**Who needs it, and why**
- Builders of humanoid robots and small arms want a left hand that bolts to their own forearm and handles things made for people.

**What it is**
- A five-fingered robot hand with eleven joints, six of them driven.

**What it must do**
- Hold 0.5 kg on any fingertip or on the thumb, with the digit straight.
- Press briefly with 10 N at a fingertip and 15 N at the thumb.
- Carry 40 kg hanging in its hooked fingers with the power off.
- Go from open to fist in 1.2 s, unloaded.
- Pinch small objects between index and thumb.
- Feel touch at all five tips and on the palm.
- Survive a 50 N knock on a straight fingertip.

**Limits**
- Length from the arm's face to the longest fingertip: 230 mm at most.
- Palm width without the thumb: 95 mm at most.
- Mass: 490 g at most.
- Supply: 24 V, 65 W at peak.
- Dry indoor use with dust and crumbs; no washing.
- Worn gripping surfaces are replaced without opening a drive.

**What it fits**
- A cup of 36.5 mm in the customer's arm, with a 2 mm pin 16 mm off its axis and four radial M3 screws 3.2 mm above its floor.
- One four-pole M8 plug carries power and CAN FD. Nothing else crosses the wrist.

**Volume, cost and maker**
- 500 a year.
- Cost to make: under €2,000 each.
- The maker is a small precision-engineering shop. Tooling must pay for itself within 1,500 hands, and two fitters do all the assembly.

# The design

**What the loads ask of a finger**

I put the knuckle 41 mm from the middle joint, and the pad's pressing point 33 mm beyond that. One drive bends both joints. At the straight finger the tip turns 1.47° for each degree of the knuckle, so a load on the pad acts on 41 + 33 + 1.47 × 33 = 123 mm. Half a kilogram then asks 4.9 N × 0.123 m = 0.60 N m, and 10 N asks 1.23 N m for a short time.

Hanging is harder. 40 kg puts 98 N on each finger, 24 mm from its knuckle: 2.35 N m with no current. So the drive has to lock, and hold more than it can push.

**Where six motors go**

Motors in the forearm with cords would make light fingers, but only one plug may cross the wrist. Motors inside the fingers fail on width: a 13 mm motor in a segment 14 mm wide leaves 0.5 mm a side.

So the four finger motors stand side by side in the palm at a pitch of 20.5 mm. That leaves 7.5 mm between them, enough for ribs of 4.4 mm. The swing motor lies across the palm, and the thumb's bending motor sits in the thumb.

All six are one bought unit: 12 V, 37,000 rpm, 1.5 mN m rated and 3.1 mN m at 1 A, with a 62:1 gearhead and an encoder. Only the leads differ. The cost aim decides this, since 3,000 of one motor a year buy better than smaller lots of several.

**Fingers on lead screws**

A worm at the knuckle is the obvious locking drive. On a wheel of 7 mm pitch radius, the hanging load puts 2.35 / 0.007 = 336 N on one or two teeth of module 0.5. A nut 7.75 mm long shares its load over seven turns of thread, so each finger gets a lead screw, a bronze nut and a forked link to a crank.

Closing takes 10.3 mm of nut travel. At 597 rpm, M5 with its 0.8 mm pitch needs 1.3 s, which is too slow. No. 10-24 has 1.058 mm of lead and needs 0.98 s. Its thread rises by 0.081, and greased friction gives 0.115, so it locks. A lead of 1.5 mm on this diameter would rise by 0.12 and could run back.

The ratio at the straight finger is 2,027 and the efficiency 0.265, which gives 0.0015 × 2,027 × 0.265 = 0.81 N m rated and 1.67 N m at peak.

**A screw that is pulled off centre**

The link pulls 7.2 mm in front of the screw, so the nut wants to tilt. It slides in a milled window, closed by a spring-steel keeper that limits the tilt.

With the knuckle at 90°, the hanging load pulls the screw with about 530 N. Its ball thrust bearing stands 590 N. Behind it two disc springs give 0.13 mm; at 420 N a step on the screw lands on a bronze flange, which takes the rest.

The screw is maraging steel 1.2709, aged for its core and nitrided for its thread, because it turns while bent.

**One drive, two joints**

A rod runs from behind the knuckle to the front of the middle joint, crossing the line of the hinges, so that both bend the same way: 90° at the knuckle gives 93° at the tip. A cord would do it in less room, but stretches and needs tensioning. A spring pulls the rod toward the tip and keeps the linkage on its loaded flanks.

**The thumb on worms**

The thumb hangs no load, and it is short. A finger's screw housing and motor stack to 65 mm, but the thumb's first segment is 53 mm long. A worm lies beside its wheel, and the motor then ends 45 mm from the bend axis. Two rods beside the motor curl the tip.

A second worm swings the thumb. With 28 teeth to the full circle each axis gives 0.82 N m rated and 1.69 N m at peak. 15 N at 90.4 mm from the swing axis asks 1.36 N m; the bend asks less.

**A palm built round one frame**

Fingers, thumb, wrist, boards and shells bolt to one frame of 7075-T6. To save mass it is a 2.4 mm plate with deep ribs between the motors. A die for 500 castings a year would not pay, and common casting alloys are far weaker, so it is milled. I estimate 200 MPa at its worst place under the hanging load, still to be tested.

**Leads across moving joints**

A round lead of 0.8 mm wants a bend radius near 8 mm, which a 14 mm finger hasn't got. Polyimide tails 0.06 mm thick cross the joints in free loops instead. At a radius of 3 mm their copper strains by 0.006 / 3 = 0.2%. In the fingers they run behind the pins, away from what is gripped.

The driver board sits behind the frame and the controller in front of it. Firmware lets the motors share 4.8 A at 12 V, or 58 W, which leaves 7 W for converter loss and logic.

**What 500 a year asks of the shapes**

Housings, cores and frames are milled from 7075, with corner radii that cutters can reach. Forked links and coupling rods, 2,000 of each a year, have shapes that take long to mill; they are metal injection moulded and their eyes reamed. The white covers are moulded in PC-ABS with draft, and the rubber is pressed. Keepers and thumb rods are laser cut. The four fingers are identical, so one set of moulds and fixtures serves them all.

**Building and opening it**

Each finger is a finished module with its drive. It goes into the frame from the palm side and is held by two M2 screws from the back. The thumb module follows, then the driver board, back shell, controller and palm shell.

Palm skin and thumb boot are bonded to each other only. They come off as one glove and bare the palm shell's screws. A fingertip's cap, with its pad, comes off after two M1.6 screws. Changing a whole finger means removing both shells and the controller, and for the index and middle fingers the driver board and the thumb module too, since its bracket stands in the way.

**Check against the brief**

- Eleven joints, six driven: met.
- 0.5 kg on a tip: met; 0.60 of 0.81 N m at a finger, 0.44 of 0.82 N m at the thumb.
- 10 N and 15 N: met by calculation; 1.23 of 1.67 N m and 1.36 of 1.69 N m.
- 40 kg hanging: missed, and still to be tested. The lock depends on friction and is lost below a coefficient of about 0.07, so vibration belongs in the test. Each finger motor must get a power-off brake, which costs mass, length and a second motor type; even a frictionless thread would load it with only 530 × 1.058 / (2π × 62) = 1.4 mN m. The middle and ring motors end 2 mm from the swing motor, so the palm must grow to make room, and the thumb must move up with the fingers to keep the pinch.
- Fist in 1.2 s: 0.98 s at the motor's free speed; to be tested with friction and shared current.
- Pinch: to be tested. The pads touch, but at about 80° to each other, so flat things are held on an edge. Unless the test shows that they stay put, the thumb's linkage must change to turn the pads toward each other.
- Touch at five tips and palm: not shown yet. A sensor lies under each pad and under the palm skin, but how light a press the tips feel through about 5 mm of rubber has to be measured.
- 50 N knock: met by calculation, still to be tested. This is the weakest spot: I estimate up to 980 MPa at the screw's surface. The core of a screw of 42CrMo4 would yield at 750 MPa. A slip clutch would protect it but would drop the hanging load. So the screw is maraging steel 1.2709, which yields above 1,800 MPa once aged, at a higher price.
- Length: 205.5 mm without the brakes. They may add 24.5 mm at most, to be checked once they are chosen. Palm width: met, 82.6 of 95 mm.
- Mass: missed. Palm, fingers and thumb add up to about 550 g, 60 g over; the six motors alone weigh 152 g. Can the buyer's arm carry 550 g, the brakes and the longer palm? If not, this layout can't be released: frame and finger housings weigh only about 100 g together, so thinning them won't save enough.
- 24 V, 65 W: to be tested. Firmware holds the motors to 58 W. A converter of 92% loses 5 W and the logic takes up to 2 W, so nothing is left for the coils that hold the brakes open; what they draw must come off the motors' share.
- Arm cup, pin, screws and plug: met in nominal size; a 36.5 mm flange, a 2 mm pin hole 16 mm off the axis, four M3 at 3.2 mm and one four-pole M8. The flange's play in the cup has still to be set.
- Dust: to be tested. Bearings lie greased in their bores and rubber covers the thumb's gears, but the finger hinges and the slots for the nuts' lugs are open; if crumbs jam them, they need seals, which the model lacks. At full swing with full bend the boot may stretch by a tenth.
- Replaceable gripping surfaces: met. The hard covers of the first segments come off only when the digit is taken apart. Its hinge pins are pressed out, but no motor, screw or worm leaves its seat.
- Cost: not costed. Nor is it worked out whether the moulds pay for themselves within 1,500 hands, or whether two fitters can build 500 a year; that takes quotes and a timed assembly. Four identical fingers and no casting dies keep the cost down; the brakes with their second motor type and the screw steel add to it.

**Open points**

The model that follows has neither the brakes nor the longer palm. The brake has still to be chosen; its length then sets the palm's, and the thumb's new place.
- Holding up its release: brakes and the longer palm for them, the buyer's word on mass, the flange's play in the cup, the costing and the open tests.

design.py (build123d, millimetres) builds the pieces and their assembly, and ends with product, the parts list, where each made piece names the folder of its shop programs. Its other words: bodies: what moves as one, the first standing still; joins: how the copies of a body hold; joints: a tree, each at 0 in the pose drawn; stops: copies that meet at the end of a range; loops: pins that close a linkage; couples: gears, screws, belts and cables; springs: their two ends; cables: drawn only; order: each copy with the way it comes from, and how far; show: about six seconds of the product at work; stands: false if it is held, hung or bolted down; mounted: what a wall, door or bench holds; bends: pressed aside as the other moves; part_of: the larger machine; yearly: how many are made in a year; spec: the ratings, loads, sizes and flows of such a product; drives: what moves each axis; tools: tool points with their payload. Part 1 of 3:

FILE: design.py
"""Left dexterous hand: eleven joints, six driven. Four alike fingers on lead screws, and a thumb on two worms."""
import math
from bisect import bisect
from functools import cache
from itertools import accumulate

from build123d import *


# ---- Layout. Z runs from the wrist to the fingertips, the palm faces -Y, the thumb is on the -X side.
FINGERS = ["index", "middle", "ring", "little"]
PITCH = 20.5
SEATS = [115, 118, 118, 113.5]  # height of each knuckle axis
KNUCKLE_Y = 2
FIRST = 41  # knuckle axis to middle axis
FINGER_RANGE = 90
FINGER_POSE = [9, 1, 16, 15]
SWING_AT = (-PITCH, -10)  # the thumb's upright axis
THUMB_Z = 58.5  # height of the thumb's bend axis
THUMB_OFFSET = 15  # swing axis to bend axis
THUMB_HINGE = (7.5, 53)  # the thumb's tip axis, from its bend axis
SWING_RANGE = (-15, 75)  # from straight ahead toward the thumb's own side
BEND_RANGE, OVERRUN = 60, 3  # the stops stand so far beyond the ranges
SWING_POSE, BEND_POSE = 16, 3
THUMB_TIP_START = 22  # the thumb's tip is bent by this much when its root is straight
WRIST_X = 1.5

# ---- Pins and bushes
PIN_D, PIN_PLAY, PIN_SEAT = 3, 0.03, 2.95  # a hinge pin turns in a reamed 3 and is tight in a reamed 2.95
PIN_LENGTHS = {"knuckle": 17.6, "middle": 15, "thumb": 19.8, "swing": 33.9}
PIN_TAP, PIN_TAP_DEPTH, PIN_DRILL_DEPTH = 1.6, 3.6, 4.3
DOWEL_D, DOWEL_PRESS, EYE_D, EYE_R = 2, 0.02, 2.05, 2.1  # oversize dowels are tight in a reamed 2 and turn in an eye
BUSH_D, BUSH_L, PRESS, FLANGE_D, FLANGE_T, FLANGE_SEAT = 4.6, 2.3, 0.03, 5.3, 0.4, 5.6
LEAD_IN, CENTRE_HOLE = 0.2, 1.2
DRAFT = 1.5
TAP_PITCH = {1.6: 0.35, 2: 0.4, 3: 0.5, 8: 1, 10: 0.5}

# ---- Drive unit, along its own axis from the gearhead's shoulder
MOTOR_D, MOTOR_L, ENCODER_D, ENCODER_L = 13, 29, 11.5, 3
NOSE_D, NOSE_L, NOSE_FLAT, SET_SCREW, SET_SCREW_L = 10, 2.8, 4.4, 1.6, 2.5  # a plain pilot; a set screw on its flat holds and clocks the motor
SHAFT_START, SHAFT_FLAT = -1, 1  # screw and worm enter the gearhead's hollow output with a flat
THRUST_BEARING = (3, 8, 3.5)  # bore, outside, width: F3-8M, 590 N standing; at each end of a worm, and at the end of a screw that takes the grip
SUPPORT_WASHER, THRUST_NOSE = (3, 6, 1), 4.8  # DIN 988; at a screw's other end it runs on a plain bronze nose
DISC, DISC_FREE, DISC_PRELOAD, DISC_TRAVEL = (4.2, 8, 0.4), 0.6, 0.02, 0.13  # DIN 2093 A: bore, outside, thickness; two nested, 60 N as fitted and 420 N after their travel
DISC_STACK, SPIGOT_D = DISC_FREE + DISC[2] - DISC_PRELOAD, 2
SPIGOT_BUSH_D, SPIGOT_BUSH_L, SPIGOT_PRESS, SPIGOT_FLANGE_D, SPIGOT_FLANGE_T = 3.2, 2.2, 0.02, 3.9, 0.6  # its flange lies inside the disc springs
ADJUSTER_Z, ADJUSTER_WEB, ADJUSTER_L, ADJUSTER_HOLES = 3, 1.7, 2.7, (1.2, 3.1)  # the bearing nut, M10 x 0.5; its wrench holes: size, radius
BEARING_SEAT, ADJUSTER_TAP, ADJUSTER_DRILL, END_PLAY = 8.1, 6.2, 7.1, 0.02  # a housing washer finds its own centre in its seat
SHOULDER = ADJUSTER_Z + ADJUSTER_WEB + THRUST_BEARING[2]
SCREW_D, LEAD, SCREW_L, SCREW_END = 4.83, 1.058, 18.8, 5.9  # No. 10-24 UNC
SCREW_BORE = SHOULDER + SCREW_L + THRUST_BEARING[2] + DISC_STACK
MODULE, TEETH, WHEEL_W, BACKLASH, SECTOR = 0.5, 28, 4, 0.03, (-8, 3)  # sector: the first and last tooth that a wheel keeps, counted from its dowel
WORM_PITCH_D, WORM_L, WORM_NECK, WORM_SPAN = 6, 8, 4.6, 10
WORM_LEAD = math.pi * MODULE
WORM_CENTRES = (MODULE * TEETH + WORM_PITCH_D) / 2
WORM_MID = SHOULDER + WORM_SPAN / 2
HELIX = math.degrees(math.atan(MODULE / WORM_PITCH_D))
WHEEL_PITCH_R, WHEEL_R, WHEEL_HUB_R = MODULE * TEETH / 2, 7.8, 6.3  # the outside beside the throat, and where it has no teeth
THROAT_R, HOB_R = WORM_PITCH_D / 2 - MODULE, WORM_PITCH_D / 2 + 1.25 * MODULE  # the wheel's tips and roots are arcs about the worm's axis
WHEEL_DOWEL, WHEEL_ROOM, SWING_WHEEL_ROOM = 4.4, 7, 7.5  # room: half the length of a wheel's pocket, in the thumb's frame and in its bracket
GEARHEAD, GEARHEAD_YIELD, JOURNAL_YIELD, FRICTION = 62, 0.8, 0.9, 0.1  # threads, teeth and guides are greased
MOTOR_FREE_RPM, MOTOR_RATED, MOTOR_PEAK, MOTOR_AMPS, MOTOR_VOLTS = 37000, 0.0015, 0.0031, 1, 12  # N m; the firmware limits each motor's current to the peak
SHARED_AMPS = 4.8  # the most that it lets the six bridges together take from the 12 V rail

# ---- Finger, as (y, z) from its knuckle axis
CRANK_R, CRANK_START = 7.3, 38  # the link's pin on the first segment, in front of the axis
ANCHOR_R, ANCHOR_START = 5.3, 40  # the rod's pin in the housing, behind the axis
HORN_R, HORN_START, HORN_BOSS = 5, 40, 1.7  # the rod's pin in the tip, in front of the middle axis
LINK_L, LINK_Y, LINK_STEM, FORK_W, FORK_GAP = 18.5, -4.6, 2, 6.4, 3.4
ROD_T, ROD_HALF, BARREL_W = 2, 1.3, 8
ROD_BOW = [(4, 8.3), (0.3, 13.6)]  # its centre line passes behind the knuckle's pin and the flex tail on it, and in front of the spring
SPRING_D, SPRING_WIRE, SPRING_COILS, SPRING_FREE = 3.2, 0.45, 39, 22.6  # free length: inside its hooks
SPRING_DOWEL, SPRING_POST, POST_D, POST_GROOVE, POST_HEAD = (1.2, 37.4), (4, 12), 1.2, 0.7, 0.5
SPRING_POCKET = (3.6, 5.6, 39, -0.4)  # width, z from, z to, floor
SCREW_Y, HOUSING_FOOT, HOUSING_BACK, HOUSING_ROOF, HOUSING_SHOULDER = 2.6, -38.4, 9.5, -5.3, -6.8
HOUSING_W, HOUSING_WIDE, HOUSING_FRONT, EAR_GAP, EAR_FLOOR, EAR_BACK = 13, 15.4, -2.1, 8.2, 5.3, -0.6
WINDOW_Z, WINDOW_BACK, WINDOW_R = (-29.9, -11.4), 6.7, 1.6  # the nut's guide
HOUSING_SCREWS, FOOT_FRONT, FOOT_RELIEF = (-20.5, -26.5), -3.6, (5, 4)  # relief: radius and length of the foot's round corners
KEEPER_Y, KEEPER_T, KEEPER_SLOT = -1.1, 1.2, (3.7, -27.5)  # slot: width and lower end
KEEPER_SCREW_D, KEEPER_TAP, KEEPER_SCREWS = 1.6, 3.4, [(x, z) for z in (-27.3, -18.3) for x in (-5.8, 5.8)]
GUIDE_PLAY, NUT_W, NUT_Z, NUT_RELIEF = 0.04, 8.1, (-5.5, 2.25), (2.5, 0.4)
NUT_Y, LUG_W, LUG_Z = (KEEPER_Y + GUIDE_PLAY, WINDOW_BACK - GUIDE_PLAY), 3.2, (-2.8, EYE_R)
BONE_W, BONE_HUB_W, BONE_HUB_R, BONE_BOSS_R, BONE_BACK, SLOT_W = 6, 8, 3, 2.2, 3.8, 2.2
FLEX_Y, FLEX_T, FLEX_TOP, SADDLE_Y, SADDLE_Z = -4.6, 0.15, 18.2, -5.7, (20.6, 27.4)  # the first frame's front: the flex's seat, and the saddle under the cover's strap
BRIDGE_Y, BRIDGE_Z, SAW_R = -3.2, (8.5, 19.5), 16  # what ties the two cheeks of the first frame
CHEEK_R = 3.9
CORE_W, CORE_GAP, CORE_SLOT, CORE_NECK = 10.8, 6.2, 8.4, 15
TIP_SCREW_D, TIP_SCREW_Z, TIP_SCREW_HOLE, TIP_SCREW_TAP = 1.6, 10.3, 3.1, 3.7  # the hole in the cap takes the head of an ISO 4762
TONGUE_W, TONGUE_Y, SENSOR_T = 7.6, (-2, 1.2), 0.6
PAD_Y, TIP_WALL, NAIL_DEPTH = -1, 1.4, 0.45

# Sculpted bodies are rows: z, x0, x1, y0, y1, fullness in front, fullness behind, depth of the grooves between the knuckles
COVER = [(-5, -8.7, 8.7, -7.8, 7.8, 3.4, 3.4), (3, -8.7, 8.7, -7.8, 7.8, 3.4, 3.4), (9, -8.1, 8.1, -7.6, 7.6, 3.3, 3.3),
         (16, -7.3, 7.3, -7.3, 7.3, 3.2, 3.2), (24, -7, 7, -7.1, 7.1, 3.2, 3.2), (32, -7.1, 7.1, -7.1, 7.1, 3.2, 3.2),
         (FIRST - 2, -7.4, 7.4, -7.1, 7.1, 3.4, 3.4), (FIRST + 5, -7.4, 7.4, -7.1, 7.1, 3.4, 3.4)]
COVER_ROOM = [(-9, -7, 7, -6.7, 6.7, 3.8, 3.8), (4, -6.8, 6.8, -6.5, 6.5, 3.8, 3.8), (10, -6.6, 6.6, -6.3, 6.3, 3.7, 3.7),
              (17, -6, 6, -6.05, 6.05, 3.6, 3.6), (25, -5.85, 5.85, -5.95, 5.95, 3.6, 3.6), (FIRST + 8, -5.6, 5.6, -5.7, 5.7, 3.8, 3.8)]
TIPS = {
    "finger": dict(pad_from=16.5, tongue=43.5, notch=5.3, nail=(5.4, 33.5, 45.2), dome=7,
                   shell=[(-2, -7.3, 7.3, -7.1, 7, 4.2, 3.2), (12, -7.3, 7.3, -7.1, 6.9, 3.4, 3), (24, -7.3, 7.3, -7.1, 6.5, 2.8, 2.6),
                          (34.5, -7.2, 7.2, -6.6, 5.7, 2.6, 2.5), (46.5, -7.1, 7.1, -6, 5, 2.5, 2.5)],
                   pad=[(14, -6.9, 6.9, -7.3, 1, 2.8, 2), (26, -6.9, 6.9, -7.5, 1, 2.7, 2), (34.5, -6.8, 6.8, -7, 1, 2.6, 2), (46.2, -6.7, 6.7, -6.2, 1, 2.5, 2)]),
    "thumb": dict(pad_from=16.5, tongue=35.5, notch=7.8, nail=(5.9, 23, 37), dome=8,
                  shell=[(-2, -8, 8, -7.5, 7.5, 3.2, 3.2), (10, -8, 8, -7.5, 7.4, 3.2, 3), (20, -7.8, 7.8, -7.4, 6.9, 2.8, 2.6),
                         (26, -7.6, 7.6, -7, 6.3, 2.6, 2.5), (38.5, -7.3, 7.3, -6.4, 5.4, 2.5, 2.5)],
                  pad=[(14, -7.5, 7.5, -7.7, 1, 2.8, 2), (21, -7.4, 7.4, -7.8, 1, 2.7, 2), (26, -7.2, 7.2, -7.5, 1, 2.6, 2), (38.3, -6.9, 6.9, -6.8, 1, 2.5, 2)])}

# ---- Thumb, as (y, z) from its bend axis: z along it, -y toward its pad
THUMB_ANCHOR_START = 78  # near its dead centre, so that the tip curls late and meets the index with its pad
THUMB_ROD_T, THUMB_ROD_X, THUMB_EYE_R, THUMB_EYE_D, THUMB_EYE_SINK = 1.2, 5.45, 2.2, 2.65, 3.3
ROD_PIN_SHANK, ROD_PIN_D, ROD_PIN_HEAD, ROD_PIN_PROUD = 5.2, 2.6, 3, 1.3
BUSH_NOSE_D, THUMB_END_PLAY = 4.2, 0.14  # the noses of its bushes hold each bending joint between the frame's cheeks
CHANNEL_W, THUMB_FRAME_W, THUMB_ROOT_W, THUMB_STEP = 13.7, 16.6, 17.4, 14
THUMB_DECK, THUMB_FLOOR, RING_W = 4, 6.7, 9.2
THUMB_RELIEF = (5.6, 12, -6)  # x, y, z of the corner that passes the swing worm's box
CARRIER_W, CARRIER_TOP, CARRIER_HUB_R, CARRIER_FOOT_R = 10.8, -6.5, 6.3, 6.7
CARRIER_SLOT = (WHEEL_W + 0.05, -7.8)  # width and floor of the bend wheel's slot
HEEL_R, HEEL_Y = 5, 2  # the flex tails pass round the carrier's heel
EDGE_BREAK, EDGE_BREAK_Z, RUN_OUT_R = 0.3, (-5.9, 5), 1.9  # the carrier's edge under them; its chamfer runs out before the lug
BEND_STOP_AT, BEND_STOP_R = 7.4, 0.8  # the carrier's nose meets the frame's deck so far along it
SWING_LUG, SWING_LUG_TOP, SWING_LUG_R = (5.3, 8.5), -9.4, 1  # on the carrier, from the swing axis; it meets the bracket's two wings
SWING_WORM_Z, CARRIER_PLAY, CARRIER_SCREW = 39, 0.12, 4
POST_W, ARM_Z, ARM_NOSE, WING = 6.8, (32.5, 69.5), 3.8, (8.2, 3)  # wing: reach and depth
BRACKET_SCREWS, BRACKET_DOWEL = (50, 62.5), 56.2
TAIL_SEAT = (0.5, 2, 57.6)  # in the bracket's post, where the flex tails pass the index finger's motor: depth, y from, z from
THUMB_COVER = [(33.5, -10.2, 10.2, -2.75, 18.5, 5, 5), (43, -10, 10, -2.6, 18.1, 4.8, 4.7), (52, -9.85, 9.85, -2.4, 16.9, 4.6, 4.1), (61, -9.7, 9.7, -2.2, 14.5, 4.4, 3.6)]
THUMB_ROOM = [(32.5, -8.95, 8.95, -1.55, 17.15, 6, 6), (43, -8.78, 8.78, -1.35, 16.7, 6, 6), (52, -8.65, 8.65, -1.2, 15.6, 6, 5.3), (62, -8.5, 8.5, -1, 13, 6, 4.4)]
COVER_FLANGE = [(33.5, -11.3, 11.3, -3.85, 19.6, 4.7, 4.7), (34.8, -11.25, 11.25, -3.8, 19.55, 4.7, 4.7)]  # the boot's cuff hooks behind it
# The middle of the boot's wall runs between two envelopes. Its folds are deep on the sides and the back, which hold 59 of rubber on a chord of 33;
BOOT_ROOT = [(-7, -16, 15.8, -8.3, 23.8, 2, 2), (-2, -16.1, 16.1, -8.4, 23.8, 2, 2)]
BOOT_RIDGES = [(3, -16.1, 16.1, -8.4, 23.8, 2.1, 2.1), (11.8, -15.5, 15.5, -7.4, 23.3, 2.4, 3.1), (19.6, -14.7, 14.7, -6.3, 22.5, 2.8, 3.3), (27, -13.7, 13.7, -5.2, 21.6, 3.3, 3.6),
               (34.2, -12.3, 12.3, -4.8, 20.6, 4.6, 4.6)]
BOOT_VALLEYS = [(-10.1, 10.1, -7, 17.9, 4.4, 6), (-9.8, 9.8, -3.8, 17.6, 3.6, 4.6), (-9.6, 9.6, -2, 17.3, 3.6, 3.2), (-9.6, 9.6, -1.6, 17.3, 3.6, 3.2)]
BOOT_CUFF = [(35.6, -12.1, 12.1, -4.6, 20.4, 4.6, 4.6), (37.2, -11.5, 11.5, -4.05, 19.75, 4.7, 4.7), (39, -10.7, 10.7, -3.3, 18.9, 4.8, 4.8)]
BOOT_WALL, CUFF_STRETCH = 1, 0.5  # the cuff is moulded so much smaller than the cover, all round
MOUND = [(-18, -34, 14, -17, 24, 2, 2), (-13, -28.6, 16.6, -17.5, 26.5, 2, 2), (-9, -24, 17.5, -15.5, 27.5, 2, 2), (-5, -20.3, 17.8, -12.5, 26.8, 2, 2),
         (-1, -18.3, 17.9, -10.5, 25.8, 2, 2), (3.6, -17.7, 17.7, -10, 25.4, 2.1, 2.1)]

# ---- Flex tails across the joints: one layer of rolled-annealed copper, 0.012, midway between two polyimide films
TAIL_T, SENSOR_TAIL_W, MOTOR_TAIL_W, TAIL_GAP = 0.06, 1.5, 6, 0.15  # gap: middle to middle, where the thumb's two lie on each other
TAIL_TURN_R, SWING_TAIL_Y = 3.5, -2.6  # on the carrier: the turns cut into them, and the level at which they cross the swing

# ---- Palm. The shells part at y = 0
PALM = [(17.5, -19, 22, -20.5, 20.5, 2, 2, 0), (21, -23.5, 25.8, -20.9, 20.8, 2.1, 2.1, 0), (26, -28.3, 30.2, -21.4, 21.2, 2.25, 2.25, 0),
        (33, -33.6, 34.8, -21.9, 21.6, 2.45, 2.45, 0), (41, -37.6, 38.2, -22.2, 22, 2.6, 2.7, 0), (50, -39.8, 40.2, -22, 22.2, 2.7, 2.9, 0),
        (62, -40.7, 41, -20.8, 22.2, 2.8, 3.1, 0), (75, -41.1, 41.2, -18.8, 21.8, 3, 3.4, 0.4), (84, -41.3, 41.3, -17.2, 21.5, 3.2, 3.7, 1),
        (91, -41.3, 41.3, -15.8, 22.7, 3.4, 4.3, 3.2), (96, -41.3, 41.3, -14.6, 21.3, 3.6, 4.6, 3.3), (100, -41.3, 41.3, -13.2, 17.3, 3.8, 5, 1.5),
        (104, -41.2, 41.2, -10.5, 13.8, 4, 6.5, 0.8), (108, -41.1, 41.1, -6.6, 12.7, 4, 7.5, 0.8), (115, -41, 41, -3.6, 12.3, 4, 8, 0.8)]
SHELL_WALL, SKIN_T, BACKING_WALL, PALM_SENSOR_T = 1.3, 1.2, 1.1, 0.3
BEAD, BEAD_W, BEAD_TOP, PLUG_L = 0.7, 1, 84, 3  # the skin's bead along the parting, and its plugs in the screws' wells
STUDS = [(-31, 81.3, -11), (-14, 86, -13), (5, 89, -12.4), (27, 86.5, -11.6), (-12, 26, -15.6)]  # they button the skin to the palm shell: x, z, y of the boss's end
STUD_D, STUD_HEAD, STUD_TIP, STUD_BOSS = 2.4, 3.5, 1.6, 4.8
# Ribs inside the palm shell: x from, x to, z from, z to, y of the edge. They carry a push on the palm to the bosses, the rim's posts and the head of the board screw
SHELL_RIBS = [(0, 0, 27, 93, -11), (PITCH, PITCH, 30, 93, -11), (-PITCH, -PITCH, 72.3, 93, -9), (PITCH, PITCH, 75, 79, -5.65),
              (-4, 40, 41, 41, -11.5), (-4, 40, 53, 53, -11), (-4, 40, 65, 65, -11), (-40, 0, 77, 77, -7), (0, 40, 77, 77, -9), (-40, -PITCH, 85.5, 85.5, -7), (PITCH - 2, PITCH + 2, 77, 77, -5.65)]
SHELL_RIB_T = 0.9
SKIN_EDGE = [(-45, 85), (-30, 87), (-15, 91), (-3, 94.2), (5, 94.4), (18, 92.6), (32, 91), (45, 91)]
RIM_EDGE = [(-45, 106.5), (-39.3, 106), (-37, 101.2), (-30.5, 99.4), (-25, 100.6), (-20.5, 102.6), (-10, 102.4), (0, 103), (10, 102.4), (16.5, 101.8),
            (21, 99.4), (25.5, 97.4), (31, 96.9), (36.5, 98.8), (39.3, 104.5), (45, 105)]
RIM_POST_Z, RIM_RIB_W = (92.2, 96), 1.4  # posts of the frame back the rim between the fingers
RIM_LEDGE_Y, TAB_DROP, TAB_SLOT_W, TAB_SLOT_Z = -6.2, 4.8, 3.2, 105.5
THUMB_OPENING = (-5, 30.5, 71.5, -3.5)  # in the palm shell, under the skin: x up to, z from, z to, and y of the band that holds the skin's bead
PALM_SENSOR = (21, 70, 20, 24)  # x, z, width, height
FRAME_Y, NECK_Y, RIB_Y, CONTROL_Y = (KNUCKLE_Y + HOUSING_BACK, 13.9), 7, 2, -3
FOOT_Z, FOOT_W, TOE_Y, TOE_W, NECK_TOP = (18, 26), 22, -10.5, 6, 46.3
RIB_W, RIB_TOPS, SEAT_W, SEAT_Z, BOARD_LIFT, BOARD_T = 4.4, (96, 86.6), 7.4, (80, 96), 0.6, 1  # the housings sit between the ribs' wide ends
BOSSES = [(PITCH, 77), (0, 53), (0, 77), (PITCH, 53)]  # the first holds the controller alone, the others the palm shell too
FOOT_BOSS, BOSS_TAP = (WRIST_X + 7.5, 28.2), 5.5
BACK_SCREWS = [(-PITCH, 89.5), (PITCH, 89.5), (WRIST_X - 8, 29.8)]
DRIVER_AT, DRIVER_SIZE, DRIVER_HOLES = (0, 63), (54, 45), [(-19.5, 20), (19.5, 20), (-PITCH, -19.2), (PITCH, -19.2)]
CONTROL_OUTLINE = [(-7, 47, 2), (30, 47, 3), (34, 54, 3), (34, 81, 3), (26, 88, 2), (-26.6, 88, 1), (-26.6, 72, 2), (-7, 72, 2)]
# Connectors on the boards: where, and the way that their mouths face
DRIVER_PLUGS = {"middle": (PITCH / 2, -18.2, -90), "ring": (-PITCH / 2, -18.2, -90), "index": (22.1, -8.9, 0), "little": (-22.1, -10.4, 180), "bend": (22.1, 10.5, 0),
                "swing": (-7, 20.2, 90), "supply": (-22.7, 6.7, 180)}
FOLDED_TAILS = ("index", "little", "bend")  # a fold or a U-turn turns these motors' tails over, so their sockets have bottom contacts and the ways in reverse
CONTROL_PLUGS = {"index": (-22, 83.9, 90), "middle": (-7, 83.9, 90), "ring": (7, 83.9, 90), "little": (22, 83.9, 90), "thumb": (-22.5, 76.6, 180), "palm": (-2.7, 60.7, 180),
                 "drives": (29.7, DRIVER_AT[1] + DRIVER_PLUGS["supply"][1], 0), "host": (10.25, 51.7, -90)}
WRIST_D, WRIST_FLANGE, WRIST_STEP_D, WRIST_NECK_D, WRIST_HEAD_D, WRIST_HEAD_Z = 36.5, 5.5, 35, 26.4, 32, 15.5
WRIST_BORE, WRIST_WEB, WRIST_WAY = 27.5, (7, 9.3), 16
WRIST_NOTCHES, WRIST_NOTCH = 8, (5, 1.6, 1.5)  # notch: width, height, depth
WRIST_SCREWS, WRIST_DOWEL = [(x, y) for y in (-7.5, 7.5) for x in (-7.5, 7.5)], (0, 10.5)
ARM_SCREW_Z, ARM_PIN, SOCKET_D, SOCKET_FLAT, SOCKET_PLAY = 3.2, (0, 16, 4), 8, 3.4, 0.05  # pin: x, y, depth
COLLAR = [(18.6, 5.5), (18.8, 9.3), (19.3, 9.8), (19.5, 13), (20.1, 13.6), (20.3, 17.4)]  # outside, as radius and height


# ---------------------------------------------------------------- outlines and sculpted bodies
MIN_Z = (Align.CENTER, Align.CENTER, Align.MIN)


def polar(r, angle, about=(0, 0)):
    return about[0] + r * math.cos(math.radians(angle)), about[1] + r * math.sin(math.radians(angle))


def heading(a, b):
    return math.degrees(math.atan2(b[1] - a[1], b[0] - a[0]))


def belt(*circles):
    """The face inside a belt laid anticlockwise round circles (u, v, r); it passes outside one of negative radius, and 0 is a corner."""
    runs = []
    for (*a, ra), (*b, rb) in zip(circles, circles[1:] + circles[:1]):
        out = heading(a, b) - math.degrees(math.acos((ra - rb) / math.dist(a, b)))
        runs.append((polar(ra, out, a), polar(rb, out, b), out))
    edges = []
    for (*centre, r), before, run in zip(circles, runs[-1:] + runs, runs):
        if r:
            turn = (run[2] - before[2]) % 360 - 360 * (r < 0)
            edges.append(Edge.make_three_point_arc(before[1], polar(r, before[2] + turn / 2, centre), run[0]))
        edges.append(Edge.make_line(*run[:2]))
    return Face(Wire(edges))


def outline(*corners):
    """The face inside corners (u, v) or (u, v, radius), anticlockwise."""
    circles = []
    for a, (u, v, *r), b in zip(corners[-1:] + corners, corners, corners[1:] + corners[:1]):
        come, go = heading(a, (u, v)), heading((u, v), b)
        turn = (go - come + 180) % 360 - 180
        r = math.copysign(r[0], turn) if r else 0
        circles.append((*polar(r / math.cos(math.radians(turn / 2)), come + turn / 2 + 90, (u, v)), r))
    return belt(*circles)


def both_sides(*corners):
    """Corners on the right of the v axis, and their mirror images."""
    return (*corners, *((-u, *rest) for u, *rest in reversed(corners) if u))


def box(u0, u1, v0, v1, r=0):
    return outline((u0, v0, r), (u1, v0, r), (u1, v1, r), (u0, v1, r))


def across(face, x0, x1=None):
    """A face drawn as (y, z), from x0 to x1, or x0 wide about the middle."""
    x0, x1 = (-x0 / 2, x0 / 2) if x1 is None else (x0, x1)
    return Solid.extrude(Plane.YZ.offset(x0) * face, (x1 - x0, 0, 0))


def deep(face, y0, y1, rise=0):
    """A face drawn as (x, z), from y0 to y1, rising by an angle on its way."""
    return Solid.extrude(Plane.XZ.offset(-y0) * face, (0, y1 - y0, abs(y1 - y0) * math.tan(math.radians(rise))))


def flared(face, y0, y1, grow):
    """The same with draft: each side moves out by grow on the way."""
    size, middle = face.bounding_box().size, face.bounding_box().center()
    fu, fv = 1 + 2 * grow / size.X, 1 + 2 * grow / size.Y
    wide = face.transform_geometry(Matrix([[fu, 0, 0, middle.X * (1 - fu)], [0, fv, 0, middle.Y * (1 - fv)], [0, 0, 1, 0], [0, 0, 0, 1]]))
    return Solid.make_loft([Plane.XZ.offset(-y0) * face.outer_wire(), Plane.XZ.offset(-y1) * wide.outer_wire()], ruled=True)


def peg(d, start, end, d_end=None):
    """A cylinder, or a cone, between two points."""
    way = Vector(end) - Vector(start)
    place = Plane(start, z_dir=way)
    return Solid.make_cylinder(d / 2, way.length, place) if d_end is None else Solid.make_cone(d / 2, d_end / 2, way.length, place)


def cross_hole(d, at, half=12):
    return peg(d, (-half, *at), (half, *at))


def reamed(d, at, wide):
    """A cross hole through a part so wide, with a lead-in on its +X side."""
    return Plane.YZ * Pos(*at) * turned((0, -wide / 2), (d / 2, -wide / 2), (d / 2, wide / 2 - LEAD_IN), (d / 2 + LEAD_IN, wide / 2), (0, wide / 2))


def bush_seats(wide, bushes=None):
    """The cross hole for two flanged bushes, whose outer faces stand so far apart, in a part so wide."""
    floor = (bushes or wide) / 2 - FLANGE_T
    half = [(BUSH_D / 2, floor), (FLANGE_SEAT / 2, floor), (FLANGE_SEAT / 2, wide / 2), (0, wide / 2)]
    return Plane.YZ * turned(*((r, -z) for r, z in half[::-1]), *half)


def turned(*corners):
    """A body of revolution about Z through corners (radius, z)."""
    return Solid.revolve(Plane.XZ * Face(Wire.make_polygon(corners)), 360, Axis.Z)


def cut(*tools):
    add(list(tools), mode=Mode.SUBTRACT)


def half_space(y, way):
    return deep(box(-200, 200, -200, 200), y, y + 200 * way)


def section(z, x0, x1, y0, y1, n0, n1, groove, mid, side, spans):
    """The outline at height z: two arches that lean in by the draft from the widest line at y = mid; side keeps one of them."""
    x, half, edges = (x0 + x1) / 2, (x1 - x0) / 2, {}
    for way, high, power in ((-1, y0 - mid, n0), (1, y1 - mid, n1)):
        lean, fine = min(math.tan(math.radians(1.5 * DRAFT)) * abs(high), 0.6 * half), []
        for k in range(401):
            t = k * math.pi / 400
            rise = math.sin(t) ** (2 / power) if 0 < k < 400 else 0
            u = x + (half - lean * rise) * math.copysign(abs(math.cos(t)) ** (2 / power), math.cos(t))
            dip = groove * math.cos(math.pi * u / PITCH) ** 4 if way > 0 and abs(u) < 1.5 * PITCH else 0
            fine.append(Vector(u, mid + (high - dip) * rise, z))
        run = [0, *accumulate((b - a).length for a, b in zip(fine, fine[1:]))]
        spots = [(bisect(run, s := run[-1] * k / spans) - 1, s) for k in range(1, spans)]
        points = [fine[0], *(fine[i] + (fine[i + 1] - fine[i]) * ((s - run[i]) / (run[i + 1] - run[i])) for i, s in spots), fine[-1]]
        ends = [Vector(-lean, k * high, 0).normalized() * (run[-1] / spans) for k in (1, -1)]
        edges[way] = Edge.make_spline(points, ends, parameters=list(range(spans + 1)), scale=False)
    return Wire([edges[side], Edge.make_line((x0, mid, z), (x1, mid, z))] if side else list(edges.values()))


def even(rows, count):
    """Rows at even steps, on curves that pass through the given ones and never overshoot them."""
    steps = [math.hypot(b[0] - a[0], max(abs(v - u) for u, v in zip(a[1:5], b[1:5]))) for a, b in zip(rows, rows[1:])]
    rates = [[(v - u) / h for u, v in zip(a, b)] for a, b, h in zip(rows, rows[1:], steps)]
    slopes = [rates[0], *([2 * p * q / (p + q) if p * q > 0 else 0 for p, q in zip(a, b)] for a, b in zip(rates, rates[1:])), rates[-1]]
    out = []
    for i in range(count):
        s, k = i * sum(steps) / (count - 1), 0
        while k < len(steps) - 1 and s > steps[k]:
            s, k = s - steps[k], k + 1
        t, h = s / steps[k], steps[k]
        out.append([(1 + 2 * t) * (1 - t) ** 2 * a + t * (1 - t) ** 2 * h * p + t * t * (3 - 2 * t) * b + t * t * (t - 1) * h * q
                    for a, b, p, q in zip(rows[k], rows[k + 1], slopes[k], slopes[k + 1])])
    return out


def body(rows, wall=0, dome=0, side=0, mid=0, past=(0, 0), spans=12, count=16):
    """A smooth solid along Z through rows. wall: the room that far inside it; dome: its top is closed over that height; past: it runs on beyond its ends."""
    rows = [(*r, 0)[:8] for r in rows]
    near = [(rows[max(k - 1, 0)], rows[min(k + 1, len(rows) - 1)]) for k in range(len(rows))]
    rows = [(r[0], *(r[i] + wall * math.hypot(1, (b[i] - a[i]) / (b[0] - a[0])) * (1 if i % 2 else -1) for i in range(1, 5)), *r[5:]) for r, (a, b) in zip(rows, near)]
    for end, inner, more in ((0, 1, -past[0]), (-1, -2, past[1])):
        k = more / (rows[end][0] - rows[inner][0])
        rows[end] = (*(v + k * (v - u) for u, v in zip(rows[inner][:5], rows[end][:5])), *rows[end][5:])
    if dome:
        z, x0, x1, y0, y1, *rest = rows.pop()
        rows += [(z - dome + (dome - wall) * math.sqrt(1 - f * f), x0 * f, x1 * f, mid + (y0 - mid) * f, mid + (y1 - mid) * f, *rest)
                 for f in (1, 0.99, 0.97, 0.93, 0.87, 0.8, 0.7, 0.6, 0.5, 0.4, 0.3, 0.2, 0.12)]
    return Solid.make_loft([section(*r, mid, side, spans) for r in even(rows, count)])


# ---------------------------------------------------------------- linkages
CRANK = polar(CRANK_R, 180 - CRANK_START)
ANCHOR = polar(ANCHOR_R, ANCHOR_START)
HORN = polar(HORN_R, 180 - HORN_START)
FINGER_HINGE = (0, FIRST)
ROD_END = polar(HORN_R, 180 - HORN_START, FINGER_HINGE)
THUMB_ANCHOR = polar(WHEEL_DOWEL, THUMB_ANCHOR_START)
THUMB_ROD_END = polar(HORN_R, 180 - HORN_START + THUMB_TIP_START, THUMB_HINGE)
THUMB_ROD_L = math.dist(THUMB_ANCHOR, THUMB_ROD_END)


def swung(point, angle):
    return polar(math.hypot(*point), heading((0, 0), point) + angle)


def four_bar(bend, anchor, hinge, length):
    """At a bend of the first segment: the tip's own bend, and the heading of the rod."""
    hinge = swung(hinge, bend)
    gap = math.dist(hinge, anchor)
    horn = heading(hinge, anchor) - math.degrees(math.acos((HORN_R ** 2 + gap ** 2 - length ** 2) / (2 * HORN_R * gap)))
    return (horn - (180 - HORN_START) - bend + 90) % 360 - 90, heading(anchor, polar(HORN_R, horn, hinge))


def finger_bar(bend):
    return four_bar(bend, ANCHOR, FINGER_HINGE, math.dist(ANCHOR, ROD_END))


def thumb_bar(bend):
    return four_bar(bend, THUMB_ANCHOR, THUMB_HINGE, THUMB_ROD_L)


def nut_z(bend):
    y, z = swung(CRANK, bend)
    return z - math.sqrt(LINK_L ** 2 - (y - LINK_Y) ** 2)


def spring_ends(bend):
    """Where the spring's hooks bear, beyond the first frame's dowel and beyond the rod's post, from the first segment."""
    turn = finger_bar(bend)[1] - finger_bar(0)[1]
    post = swung(polar(math.dist(ANCHOR, SPRING_POST), heading(ANCHOR, SPRING_POST) + turn, ANCHOR), -bend)
    along = heading(SPRING_DOWEL, post)
    return polar(-DOWEL_D / 2, along, SPRING_DOWEL), polar(POST_D / 2, along, post)


SPRING_L = round(math.dist(*spring_ends(FINGER_POSE[0])), 1)


# ---------------------------------------------------------------- drives
def drive_bores(depth):
    """The stepped bore of a drive: the motor's pilot, the bearing nut's thread, and the way for the screw or worm, whose flat floor seats the far bearing."""
    nose, core, way = NOSE_D / 2, (NOSE_D - TAP_PITCH[NOSE_D]) / 2, BEARING_SEAT / 2
    return turned((0, 0), (nose + LEAD_IN, 0), (nose, LEAD_IN), (nose, ADJUSTER_TAP), (core, ADJUSTER_TAP), (core, ADJUSTER_DRILL), (way, ADJUSTER_DRILL), (way, depth), (0, depth))


def set_screw_hole(wall):
    return peg(SET_SCREW, (0, NOSE_FLAT, NOSE_L / 2), (0, wall, NOSE_L / 2))


def worm_bores():
    return drive_bores(WORM_SEAT).fuse(peg(BUSH_D, (0, 0, WORM_SEAT), (0, 0, WORM_END)))


def shaft_flat():
    return deep(box(SHAFT_FLAT, 3, SHAFT_START - 1, NOSE_L + 0.1), -3, 3)


JOURNAL = (PIN_D - PIN_PLAY) / 2
SPIGOT_BUSH_Z = SCREW_BORE - SPIGOT_FLANGE_T
SPIGOT, SCREW_STOP = (SPIGOT_D - PIN_PLAY) / 2, SPIGOT_BUSH_Z - DISC_TRAVEL
DRIVEN_END = [(JOURNAL - 0.3, SHAFT_START), (JOURNAL, SHAFT_START + 0.3)]
SCREW_PROFILE = [*DRIVEN_END, (JOURNAL, SHOULDER), (SCREW_D / 2, SHOULDER), (SCREW_D / 2, SHOULDER + SCREW_L - LEAD_IN), (SCREW_D / 2 - LEAD_IN, SHOULDER + SCREW_L), (JOURNAL, SHOULDER + SCREW_L),
                 (JOURNAL, SCREW_STOP), (SPIGOT, SCREW_STOP), (SPIGOT, SHOULDER + SCREW_L + SCREW_END - LEAD_IN), (SPIGOT - LEAD_IN, SHOULDER + SCREW_L + SCREW_END)]
WORM_R, WORM_ROOT_R = WORM_PITCH_D / 2 + MODULE, WORM_PITCH_D / 2 - 1.25 * MODULE
WORM_GAP = WORM_LEAD / 2 + BACKLASH - 2.5 * MODULE * math.tan(math.radians(20))  # width of the groove's floor
WORM_SEAT = SHOULDER + WORM_SPAN + THRUST_BEARING[2]
WORM_END = WORM_SEAT + BUSH_L
WORM_PROFILE = [*DRIVEN_END, (JOURNAL, SHOULDER + END_PLAY), (WORM_NECK / 2, SHOULDER + END_PLAY), (WORM_NECK / 2, WORM_MID - WORM_L / 2), (WORM_R, WORM_MID - WORM_L / 2), (WORM_R, WORM_MID + WORM_L / 2),
                (WORM_NECK / 2, WORM_MID + WORM_L / 2), (WORM_NECK / 2, SHOULDER + WORM_SPAN), (JOURNAL, SHOULDER + WORM_SPAN), (JOURNAL, WORM_END - LEAD_IN), (JOURNAL - LEAD_IN, WORM_END)]


def shaft(profile):
    """Its far end keeps the centre hole that it was turned on."""
    return turned((0, profile[0][1]), *profile, (CENTRE_HOLE / 2, profile[-1][1]), (0, profile[-1][1] - CENTRE_HOLE / 2))


def make_lead_screw():
    """Its thread rises at 4.7 degrees and locks itself."""
    with BuildPart() as screw:
        add(shaft(SCREW_PROFILE))
        cut(shaft_flat())
    return screw.part


SPIGOT_BUSH_R = (SPIGOT_BUSH_D + SPIGOT_PRESS) / 2
SPIGOT_BUSH_PROFILE = [(SPIGOT_BUSH_R - LEAD_IN, SPIGOT_BUSH_L), (SPIGOT_BUSH_R, SPIGOT_BUSH_L - LEAD_IN), (SPIGOT_BUSH_R, SPIGOT_FLANGE_T), (SPIGOT_FLANGE_D / 2, SPIGOT_FLANGE_T), (SPIGOT_FLANGE_D / 2, 0)]


def make_spigot_bush():
    """It carries a screw's far end, and is pressed into the housing's roof from inside, up to its flange. The chamfer in its bore clears the root of the spigot.
    The flange sets the disc springs' travel: it is turned up to 0.15 thicker or thinner, to suit the gauged height of springs and thrust bearing."""
    with BuildPart() as bush:
        add(turned((SPIGOT_D / 2 + LEAD_IN, 0), (SPIGOT_D / 2, LEAD_IN), (SPIGOT_D / 2, SPIGOT_BUSH_L), *SPIGOT_BUSH_PROFILE))
    return bush.part


def make_worm():
    """One start, right hand."""
    wide = WORM_GAP / 2 + (WORM_R + 0.1 - WORM_ROOT_R) * math.tan(math.radians(20))
    groove = Plane.XZ * outline((WORM_ROOT_R, -WORM_GAP / 2), (WORM_R + 0.1, -wide), (WORM_R + 0.1, wide), (WORM_ROOT_R, WORM_GAP / 2))
    one_turn = Solid.sweep(groove, Edge.make_helix(WORM_LEAD, WORM_LEAD, WORM_PITCH_D / 2), is_frenet=True)
    with BuildPart() as worm:
        add(Rot(0, 0, 90) * shaft(WORM_PROFILE))
        for k in range(-3, 3):
            cut(Pos(0, 0, WORM_MID + k * WORM_LEAD) * one_turn)
        cut(shaft_flat())
    return worm.part


def make_bearing_nut():
    """It carries a worm's near thrust bearing and near journal. It is run in until the play is gone, backed off 15 degrees and left to its thread locker."""
    r, recess = NOSE_D / 2, BEARING_SEAT / 2
    with BuildPart() as nut:
        add(turned((PIN_D / 2, 0), (r - LEAD_IN, 0), (r, LEAD_IN), (r, ADJUSTER_L - LEAD_IN), (r - LEAD_IN, ADJUSTER_L), (recess, ADJUSTER_L), (recess, ADJUSTER_WEB),
                   (PIN_D / 2 + LEAD_IN, ADJUSTER_WEB), (PIN_D / 2, ADJUSTER_WEB - LEAD_IN)))
        with Locations((0, 0, ADJUSTER_WEB)), PolarLocations(ADJUSTER_HOLES[1], 2):
            Hole(ADJUSTER_HOLES[0] / 2, ADJUSTER_WEB)
    return nut.part


THRUST_NUT_L = SHOULDER - SUPPORT_WASHER[2] - ADJUSTER_Z
THRUST_NUT_PROFILE = [(THRUST_NOSE / 2, THRUST_NUT_L), (THRUST_NOSE / 2, ADJUSTER_L), (NOSE_D / 2 - LEAD_IN, ADJUSTER_L), (NOSE_D / 2, ADJUSTER_L - LEAD_IN), (NOSE_D / 2, LEAD_IN), (NOSE_D / 2 - LEAD_IN, 0)]


def make_thrust_nut():
    """It carries a screw's near journal, and its plain nose a push on the finger's back: 50 N at the tip press it with 125 MPa.
    It is run in until the play is gone, turned 15 degrees further onto the disc springs and left to its thread locker."""
    with BuildPart() as nut:
        add(turned((PIN_D / 2, 0), (PIN_D / 2, THRUST_NUT_L - LEAD_IN), (PIN_D / 2 + LEAD_IN, THRUST_NUT_L), *THRUST_NUT_PROFILE))
        with Locations((0, 0, ADJUSTER_L)), PolarLocations(ADJUSTER_HOLES[1], 2):
            Hole(ADJUSTER_HOLES[0] / 2, ADJUSTER_L)
    return nut.part

def tooth_gap(z):
    """The gap that the worm's thread sweeps in the wheel, z beside its middle plane."""
    def thread_flank(out, side):
        """Across the gap, so far outside the pitch circle."""
        near = WORM_PITCH_D / 2 - out
        half = WORM_LEAD / 4 + BACKLASH / 2 - (math.hypot(near, z) - WORM_PITCH_D / 2) * math.tan(math.radians(20))
        return MODULE / 2 * math.atan2(z, near) + side * half

    def touch(out, side):
        """That point of the thread touches the wheel when its normal passes through the pitch point."""
        along = -out * 0.001 / (thread_flank(out + 0.001, side) - thread_flank(out, side))
        return (*swung((WHEEL_PITCH_R + out, along), math.degrees((thread_flank(out, side) - along) / WHEEL_PITCH_R)), z)

    root, tip = (WORM_PITCH_D / 2 - math.sqrt(r * r - z * z) for r in (HOB_R, WORM_R))
    low, high = ([touch(tip + k * (1.4 * MODULE - tip) / 3, side) for k in range(4)] for side in (-1, 1))
    floor = [(WHEEL_PITCH_R + root, thread_flank(root, side), z) for side in (1, -1)]
    return Wire([Edge.make_spline(low), Edge.make_line(low[-1], high[-1]), Edge.make_spline(high[::-1]), *Wire.make_polygon([high[0], *floor, low[0]], close=False).edges()])


def wheel_blank():
    """A toothed sector with a throat; it is smooth where rubber may touch it."""
    first, last = ((tooth + way * 0.5) * 360 / TEETH for tooth, way in zip(SECTOR, (-1, 1)))
    with BuildPart() as blank:
        with Locations(Rot(0, 0, first)):
            add(Pos(0, 0, -WHEEL_W / 2) * Solid.make_cylinder(WHEEL_R, WHEEL_W, angle=last - first))
        Cylinder(WHEEL_HUB_R, WHEEL_W)
        Torus(WORM_CENTRES, THROAT_R, mode=Mode.SUBTRACT)
    return blank.part


def make_worm_wheel():
    """Bronze, and throated, so that its teeth lie on the worm in lines. By DIN 3996 their flanks see 400 MPa at the rated torque and 580 at the peak,
    where tin bronze bears 425 for 25,000 hours and 680 for 1,500. A pin, bonded in beside the bore, carries its torque."""
    gap = Solid.make_loft([tooth_gap(k * (WHEEL_W / 2 + 0.1) / 3) for k in range(-3, 4)])
    with BuildPart() as wheel:
        add(wheel_blank())
        cut(*(Rot(0, 0, (k - 0.5) * 360 / TEETH) * gap for k in range(SECTOR[0], SECTOR[1] + 2)))
        Cylinder(PIN_D / 2, WHEEL_W, mode=Mode.SUBTRACT)
        with Locations((WHEEL_DOWEL, 0)):
            Cylinder(EYE_D / 2, WHEEL_W, mode=Mode.SUBTRACT)
    return wheel.part


# ---------------------------------------------------------------- hinges
def make_pin(kind):
    """A hinge pin, tapped at both ends for the two flat heads that show at the joint."""
    r, half = JOURNAL, PIN_LENGTHS[kind] / 2
    with BuildPart() as pin:
        add(turned((0, -half), (r - LEAD_IN, -half), (r, LEAD_IN - half), (r, half - LEAD_IN), (r - LEAD_IN, half), (0, half)))
        for way in (-1, 1):
            cut(peg(PIN_TAP, (0, 0, way * half), (0, 0, way * (half - PIN_TAP_DEPTH))))
            cut(peg(PIN_TAP - TAP_PITCH[PIN_TAP], (0, 0, way * half), (0, 0, way * (half - PIN_DRILL_DEPTH))))
    return pin.part


BUSH_R = (BUSH_D + PRESS) / 2
BUSH_PROFILE = [(BUSH_R - LEAD_IN, BUSH_L), (BUSH_R, BUSH_L - LEAD_IN), (BUSH_R, FLANGE_T), (FLANGE_D / 2, FLANGE_T), (FLANGE_D / 2, 0)]


def make_bush():
    """It is pressed in up to its flange."""
    with BuildPart() as bush:
        add(turned((PIN_D / 2, 0), (PIN_D / 2, BUSH_L), *BUSH_PROFILE))
    return bush.part


BUSH_NOSE = (CHANNEL_W - CARRIER_W - THUMB_END_PLAY) / 2


def make_thumb_bush():
    """A bush whose nose reaches across the rod's room to the frame's cheek, and takes the side load there."""
    with BuildPart() as bush:
        add(turned((PIN_D / 2, -BUSH_NOSE), (PIN_D / 2, BUSH_L), *BUSH_PROFILE, (BUSH_NOSE_D / 2, 0), (BUSH_NOSE_D / 2, -BUSH_NOSE)))
    return bush.part


ROD_PIN_R = (DOWEL_D + DOWEL_PRESS) / 2
ROD_PIN_PROFILE = [(ROD_PIN_R - LEAD_IN, ROD_PIN_SHANK), (ROD_PIN_R, ROD_PIN_SHANK - LEAD_IN), (ROD_PIN_R, 0), (ROD_PIN_D / 2, 0), (ROD_PIN_D / 2, 0.3 - ROD_PIN_PROUD),
                   (ROD_PIN_HEAD / 2, 0.1 - ROD_PIN_PROUD), (ROD_PIN_HEAD / 2, -ROD_PIN_PROUD)]


def make_rod_pin():
    """It is pressed in up to its shoulder, on which a thumb rod turns."""
    with BuildPart() as pin:
        add(turned((0, ROD_PIN_SHANK), *ROD_PIN_PROFILE, (0, -ROD_PIN_PROUD)))
    return pin.part


# ---------------------------------------------------------------- finger
FINGER_DRIVE = Pos(0, SCREW_Y, HOUSING_FOOT)


def make_knuckle_housing():
    with BuildPart() as housing:
        side = belt((FOOT_FRONT, HOUSING_FOOT, 0), (HOUSING_BACK, HOUSING_FOOT, 0), (HOUSING_BACK - 2, -17.5, 2), (10.8, -13, -3.1), (*ANCHOR, 3.36), (1, 2.5, 4.2), (0, 0, 4.6),
                    (HOUSING_FRONT - 2.1, HOUSING_ROOF, -2.1), (HOUSING_FRONT - 3.1, -25, -3.1), (FOOT_FRONT + 2, -29, 2))
        add(across(side, HOUSING_W))
        add(across(side, HOUSING_WIDE) & across(box(-6, 4.5, WINDOW_Z[0], HOUSING_SHOULDER), 20))  # the shoulders under the cover's cheeks
        cut(across(box(-6, KEEPER_Y, *WINDOW_Z), 20))  # the keeper's seat
        with BuildSketch(Plane.XY.offset(HOUSING_FOOT)):  # the flex between the boards passes between the little finger's foot and the back shell, in a gap of 2
            Circle(2 * HOUSING_W)
            cut(box(-HOUSING_W / 2, HOUSING_W / 2, FOOT_FRONT, HOUSING_BACK, FOOT_RELIEF[0]))
        extrude(amount=FOOT_RELIEF[1], mode=Mode.SUBTRACT)
        gap = EAR_GAP / 2
        cut(deep(box(-gap, gap, HOUSING_ROOF, 12, WINDOW_R), -8, EAR_FLOOR), deep(box(-gap, gap, EAR_BACK, 12, WINDOW_R), 0, 12))  # between the ears
        cut(deep(box(-gap, gap, *WINDOW_Z, WINDOW_R), -8, WINDOW_BACK))  # the nut's guide
        cut(FINGER_DRIVE * drive_bores(SCREW_BORE), FINGER_DRIVE * set_screw_hole(HOUSING_BACK - SCREW_Y), peg(SPIGOT_BUSH_D, (0, SCREW_Y, -10), (0, SCREW_Y, HOUSING_ROOF)))
        cut(bush_seats(HOUSING_W, EAR_GAP + 2 * BUSH_L), reamed(DOWEL_D, ANCHOR, HOUSING_W))
        cut(*(peg(2, (0, WINDOW_BACK, z), (0, HOUSING_BACK, z)) for z in HOUSING_SCREWS))
        cut(*(peg(KEEPER_SCREW_D, (x, KEEPER_Y, z), (x, KEEPER_Y + KEEPER_TAP, z)) for x, z in KEEPER_SCREWS))
    return housing.part


def make_nut_keeper():
    """Drawn flat as (x, z). It closes the nut's guide, and limits how far the link's pull, which is off centre, bends the screw."""
    half, slot, low, high = HOUSING_WIDE / 2, KEEPER_SLOT[0] / 2, WINDOW_Z[0] + 0.2, WINDOW_Z[1] - 0.2
    with BuildPart() as keeper:
        extrude(outline(*both_sides((half, low, 1), (half, high, 1), (slot, high, 0.6), (slot, KEEPER_SLOT[1], 0.6))), amount=KEEPER_T, dir=(0, 0, 1))
        with Locations(*KEEPER_SCREWS):
            Hole(KEEPER_SCREW_D / 2 + 0.1)
    return keeper.part


def make_drive_nut():
    """Its origin lies at the height of the link's pin; the groove in its back passes the tips of the housing's screws."""
    with BuildPart() as nut:
        add(deep(box(-NUT_W / 2, NUT_W / 2, *NUT_Z, WINDOW_R + 0.1), *NUT_Y))
        add(deep(box(-LUG_W / 2, LUG_W / 2, *LUG_Z, 0.3), LINK_Y - EYE_R, NUT_Y[0]))
        cut(deep(box(-NUT_RELIEF[0] / 2, NUT_RELIEF[0] / 2, *NUT_Z), NUT_Y[1] - NUT_RELIEF[1], NUT_Y[1]))
        cut(peg(SCREW_D, (0, SCREW_Y, NUT_Z[0]), (0, SCREW_Y, NUT_Z[1])), reamed(EYE_D, (LINK_Y, 0), LUG_W))
    return nut.part


def link_blank():
    stem, fork, gap = LINK_STEM / 2, FORK_W / 2, FORK_GAP / 2
    front = outline(*both_sides((0, 4.8 - LINK_L, 0.8), (gap, 3.4 - LINK_L, 0.8), (gap, -3 - LINK_L), (fork, -3 - LINK_L), (fork, 4 - LINK_L, 1.5), (stem, 6.8 - LINK_L, 1.5), (stem, 3)))
    side = belt((0, -LINK_L, EYE_R), (5.4, 4.2 - LINK_L, -4), (5.4, -4.2, -4), (0, 0, EYE_R), (-5.4, -4.2, -4), (-5.4, 4.2 - LINK_L, -4))
    return deep(front, -3, 3) & across(side, 8)


def make_fork_link():
    with BuildPart() as link:
        add(link_blank())
        cut(reamed(EYE_D, (0, 0), LINK_STEM), reamed(DOWEL_D, (0, -LINK_L), FORK_W))
    return link.part


ROOF_NOTCH = (-5.1, 0.3, -2.1)  # between hub and crank, for the housing's roof when the finger is closed


def make_first_frame():
    with BuildPart() as frame:
        add(across(belt((0, 0, BONE_HUB_R), (*swung(ANCHOR, OVERRUN), -2.25), (1.4, 8.6, 2), (BONE_BACK - 2, 23, 2), (BONE_BACK - 2, FIRST - 4, 2), (*FINGER_HINGE, 3.4),
                        (-3.3, FIRST - 4.5, -2.1), (SADDLE_Y + 1, SADDLE_Z[1], 1), (SADDLE_Y + 0.5, SADDLE_Z[0], 0.5), (FLEX_Y - 2.1, FLEX_TOP + 0.1, -2.1),
                        (FLEX_Y - 3, 10.5, -3), (*CRANK, EYE_R), ROOF_NOTCH), BONE_W))
        add(cross_hole(2 * BONE_BOSS_R, (0, 0), BONE_HUB_W / 2))
        saw_y = BRIDGE_Y + 3 - SAW_R
        bridge = box(-9, BRIDGE_Y, *BRIDGE_Z).cut(*(belt((saw_y, z, SAW_R), (saw_y, z + 30 * way, SAW_R)) for z, way in ((BRIDGE_Z[0] - 9, -1), (BRIDGE_Z[1] + 9, 1))))
        cut(across(box(-9, 6, -4, FIRST + 5), SLOT_W) - across(bridge.faces()[0], 4))  # the rod and the link run in this slot
        wide, low, high, floor = SPRING_POCKET
        cut(deep(box(-wide / 2, wide / 2, low, high, WINDOW_R), floor, 9))
        cut(reamed(PIN_SEAT, (0, 0), BONE_HUB_W), reamed(PIN_SEAT, FINGER_HINGE, BONE_W), reamed(DOWEL_D, CRANK, BONE_W), reamed(DOWEL_D, SPRING_DOWEL, BONE_W))
    return frame.part


def rod_blank():
    """It is bowed to pass both hinge pins and the spring. Its barrel fills the gap between the knuckle's ears, and the groove of its post takes the spring's hook."""
    (y0, z0), (y1, z1), h, (low, bow), groove = ANCHOR, ROD_END, ROD_HALF, ROD_BOW, POST_GROOVE / 2
    high = (y1 - 0.1, FIRST)
    with BuildPart() as rod:
        with BuildSketch(Plane.YZ) as flat:
            add(outline((y0 - h, z0), (y0 + h, z0), (low[0] + h, low[1] + 0.3, 6), (bow[0] + h, bow[1] + 0.4, 6), (high[0] + h, high[1] + 0.3, 4), (y1 + h, z1),
                        (y1 - h, z1), (high[0] - h, high[1] - 0.1, 6), (bow[0] - h, bow[1] - 0.4, 8), (low[0] - h, low[1] - 0.4, 3)))
            with Locations(ANCHOR, ROD_END):
                Circle(EYE_R)
            necks = [v for v in flat.vertices() if min(math.dist((v.X, v.Y), eye) for eye in (ANCHOR, ROD_END)) < EYE_R + 0.01 and z0 + 1 < v.Y < z1 - 1]
            fillet(necks, 1)
        extrude(amount=ROD_T / 2, both=True)
        add(cross_hole(2 * EYE_R, ANCHOR, BARREL_W / 2))
        r = ROD_T / 2 - 0.05
        add(at(SPRING_POST) * ALONG_Y * turned((0, -2.6), (r, -2.6), (r, -groove), (POST_D / 2, -groove), (POST_D / 2, groove), (r, groove), (r, groove + POST_HEAD), (0, groove + POST_HEAD)))
    return rod.part


def make_coupling_rod():
    with BuildPart() as rod:
        add(rod_blank())
        cut(reamed(EYE_D, ANCHOR, BARREL_W), reamed(EYE_D, ROD_END, ROD_T))
    return rod.part


def make_finger_spring():
    """It pulls the rod toward the tip, with 2 N at the straight finger and 6 N at the closed one. So it opens the finger, as every grip load does,
    and link, nut and screw stay on their loaded flanks. Its hooks bear 45% of the wire's strength."""
    with BuildPart() as spring:
        Cylinder(SPRING_D / 2, SPRING_L, align=MIN_Z)
        Hole(SPRING_D / 2 - SPRING_WIRE)
    return spring.part


def cover_room():
    return body(COVER_ROOM)


@cache
def cover_outside():
    """The first segment's cover before it is hollowed: round cheeks at both hinges, and the windows that let the finger bend."""
    root, top = HOUSING_W / 2 + 0.15, CORE_W / 2 + 0.2
    with BuildPart() as cover:
        add(body(COVER))
        add(across(belt((0, 0, CHEEK_R), (5.7, 3.5, -2.75), (9, 8.6, 0), (9, FIRST - 7.5, 0), (7.5, FIRST - 3.5, -3), (*FINGER_HINGE, CHEEK_R),
                        (-7.7, FIRST - 6.5, -3), (-9, FIRST - 10, 0), (-9, 7, 0), (-7.5, 2, -3)), 20), mode=Mode.INTERSECT)
        cut(flared(outline(*both_sides((root, -12), (root, 6.5, 2), (4, 9.8, 1), (4, 19, 1.5))), 0, -9, 0.25),
            flared(outline(*both_sides((top, FIRST - 12.5, 5.4), (top, 52))), 0, -9, 0.25))
        cut(flared(outline(*both_sides((root, -12), (root, 11.8, 5))), 0, 9, 0.25), flared(outline(*both_sides((top, FIRST - 7, 4.5), (top, 52))), 0, 9, 0.25))
    return cover.part


def make_first_cover():
    with BuildPart() as cover:
        add(cover_outside())
        cut(cover_room())
        cut(cross_hole(PIN_D, (0, 0)), cross_hole(PIN_D, FINGER_HINGE))
    return cover.part


def make_tip_core(kind):
    """Its origin is the middle axis; the tongue carries the touch sensor."""
    tip = TIPS[kind]
    with BuildPart() as core:
        side = belt((0, 0, 4), (2.8, CORE_NECK - 1.5, 1), (TONGUE_Y[1] + 2.1, CORE_NECK + 2.4, -2.1), (TONGUE_Y[1] - 3, tip["tongue"] - 6, 3), (TONGUE_Y[0] + 0.8, tip["tongue"] - 0.8, 0.8),
                    (TONGUE_Y[0] - 2.1, CORE_NECK + 1, -2.1), (-3, CORE_NECK - 2.5, 1), (*HORN, HORN_BOSS))
        add(across(side, TONGUE_W))
        add(across(side, CORE_W) & across(box(-6, 6, -6, CORE_NECK - 3), 12))
        cut(across(box(-6, 6, -9, CORE_SLOT), CORE_GAP))
        cut(bush_seats(CORE_W), reamed(DOWEL_D, HORN, CORE_W))
        cut(*(peg(TIP_SCREW_D, (way * CORE_W / 2, 0, TIP_SCREW_Z), (way * (CORE_W / 2 - TIP_SCREW_TAP), 0, TIP_SCREW_Z)) for way in (-1, 1)))
    return core.part


def countersunk_hole(at, way, length, d=2.2, head=4.6):
    """For an M2 countersunk head, ISO 10642."""
    return Plane(at, z_dir=way) * turned((0, 0), (head / 2, 0), (d / 2, (head - d) / 2), (d / 2, length), (0, length))


def tip_socket(kind, low=-8):
    """The room for the core, with a ramp for its horn and a groove for the sensor's lead."""
    half, high = CORE_W / 2 + 0.08, TIPS[kind]["pad_from"] + 0.6
    horn = HORN[0] - HORN_BOSS - 0.1
    rooms = [Solid.extrude_taper(Pos(0, 0, high) * rim, (0, 0, low - high), -0.5) for rim in (box(-half, half, -5.05, 4.3, 0.2), box(-1.6, 1.6, -5.6, 0, 0.4))]
    return rooms[0].fuse(rooms[1], across(outline((horn - 0.25, low), (-4, low), (-4, 10), (-5, 10), (horn, 4.2)), 2 * half))


def pad_seat(kind, lift=0):
    z = TIPS[kind]["pad_from"] + lift
    return across(outline((-9, z - 1.1), (PAD_Y, z), (PAD_Y, 55), (-9, 55)), 20)
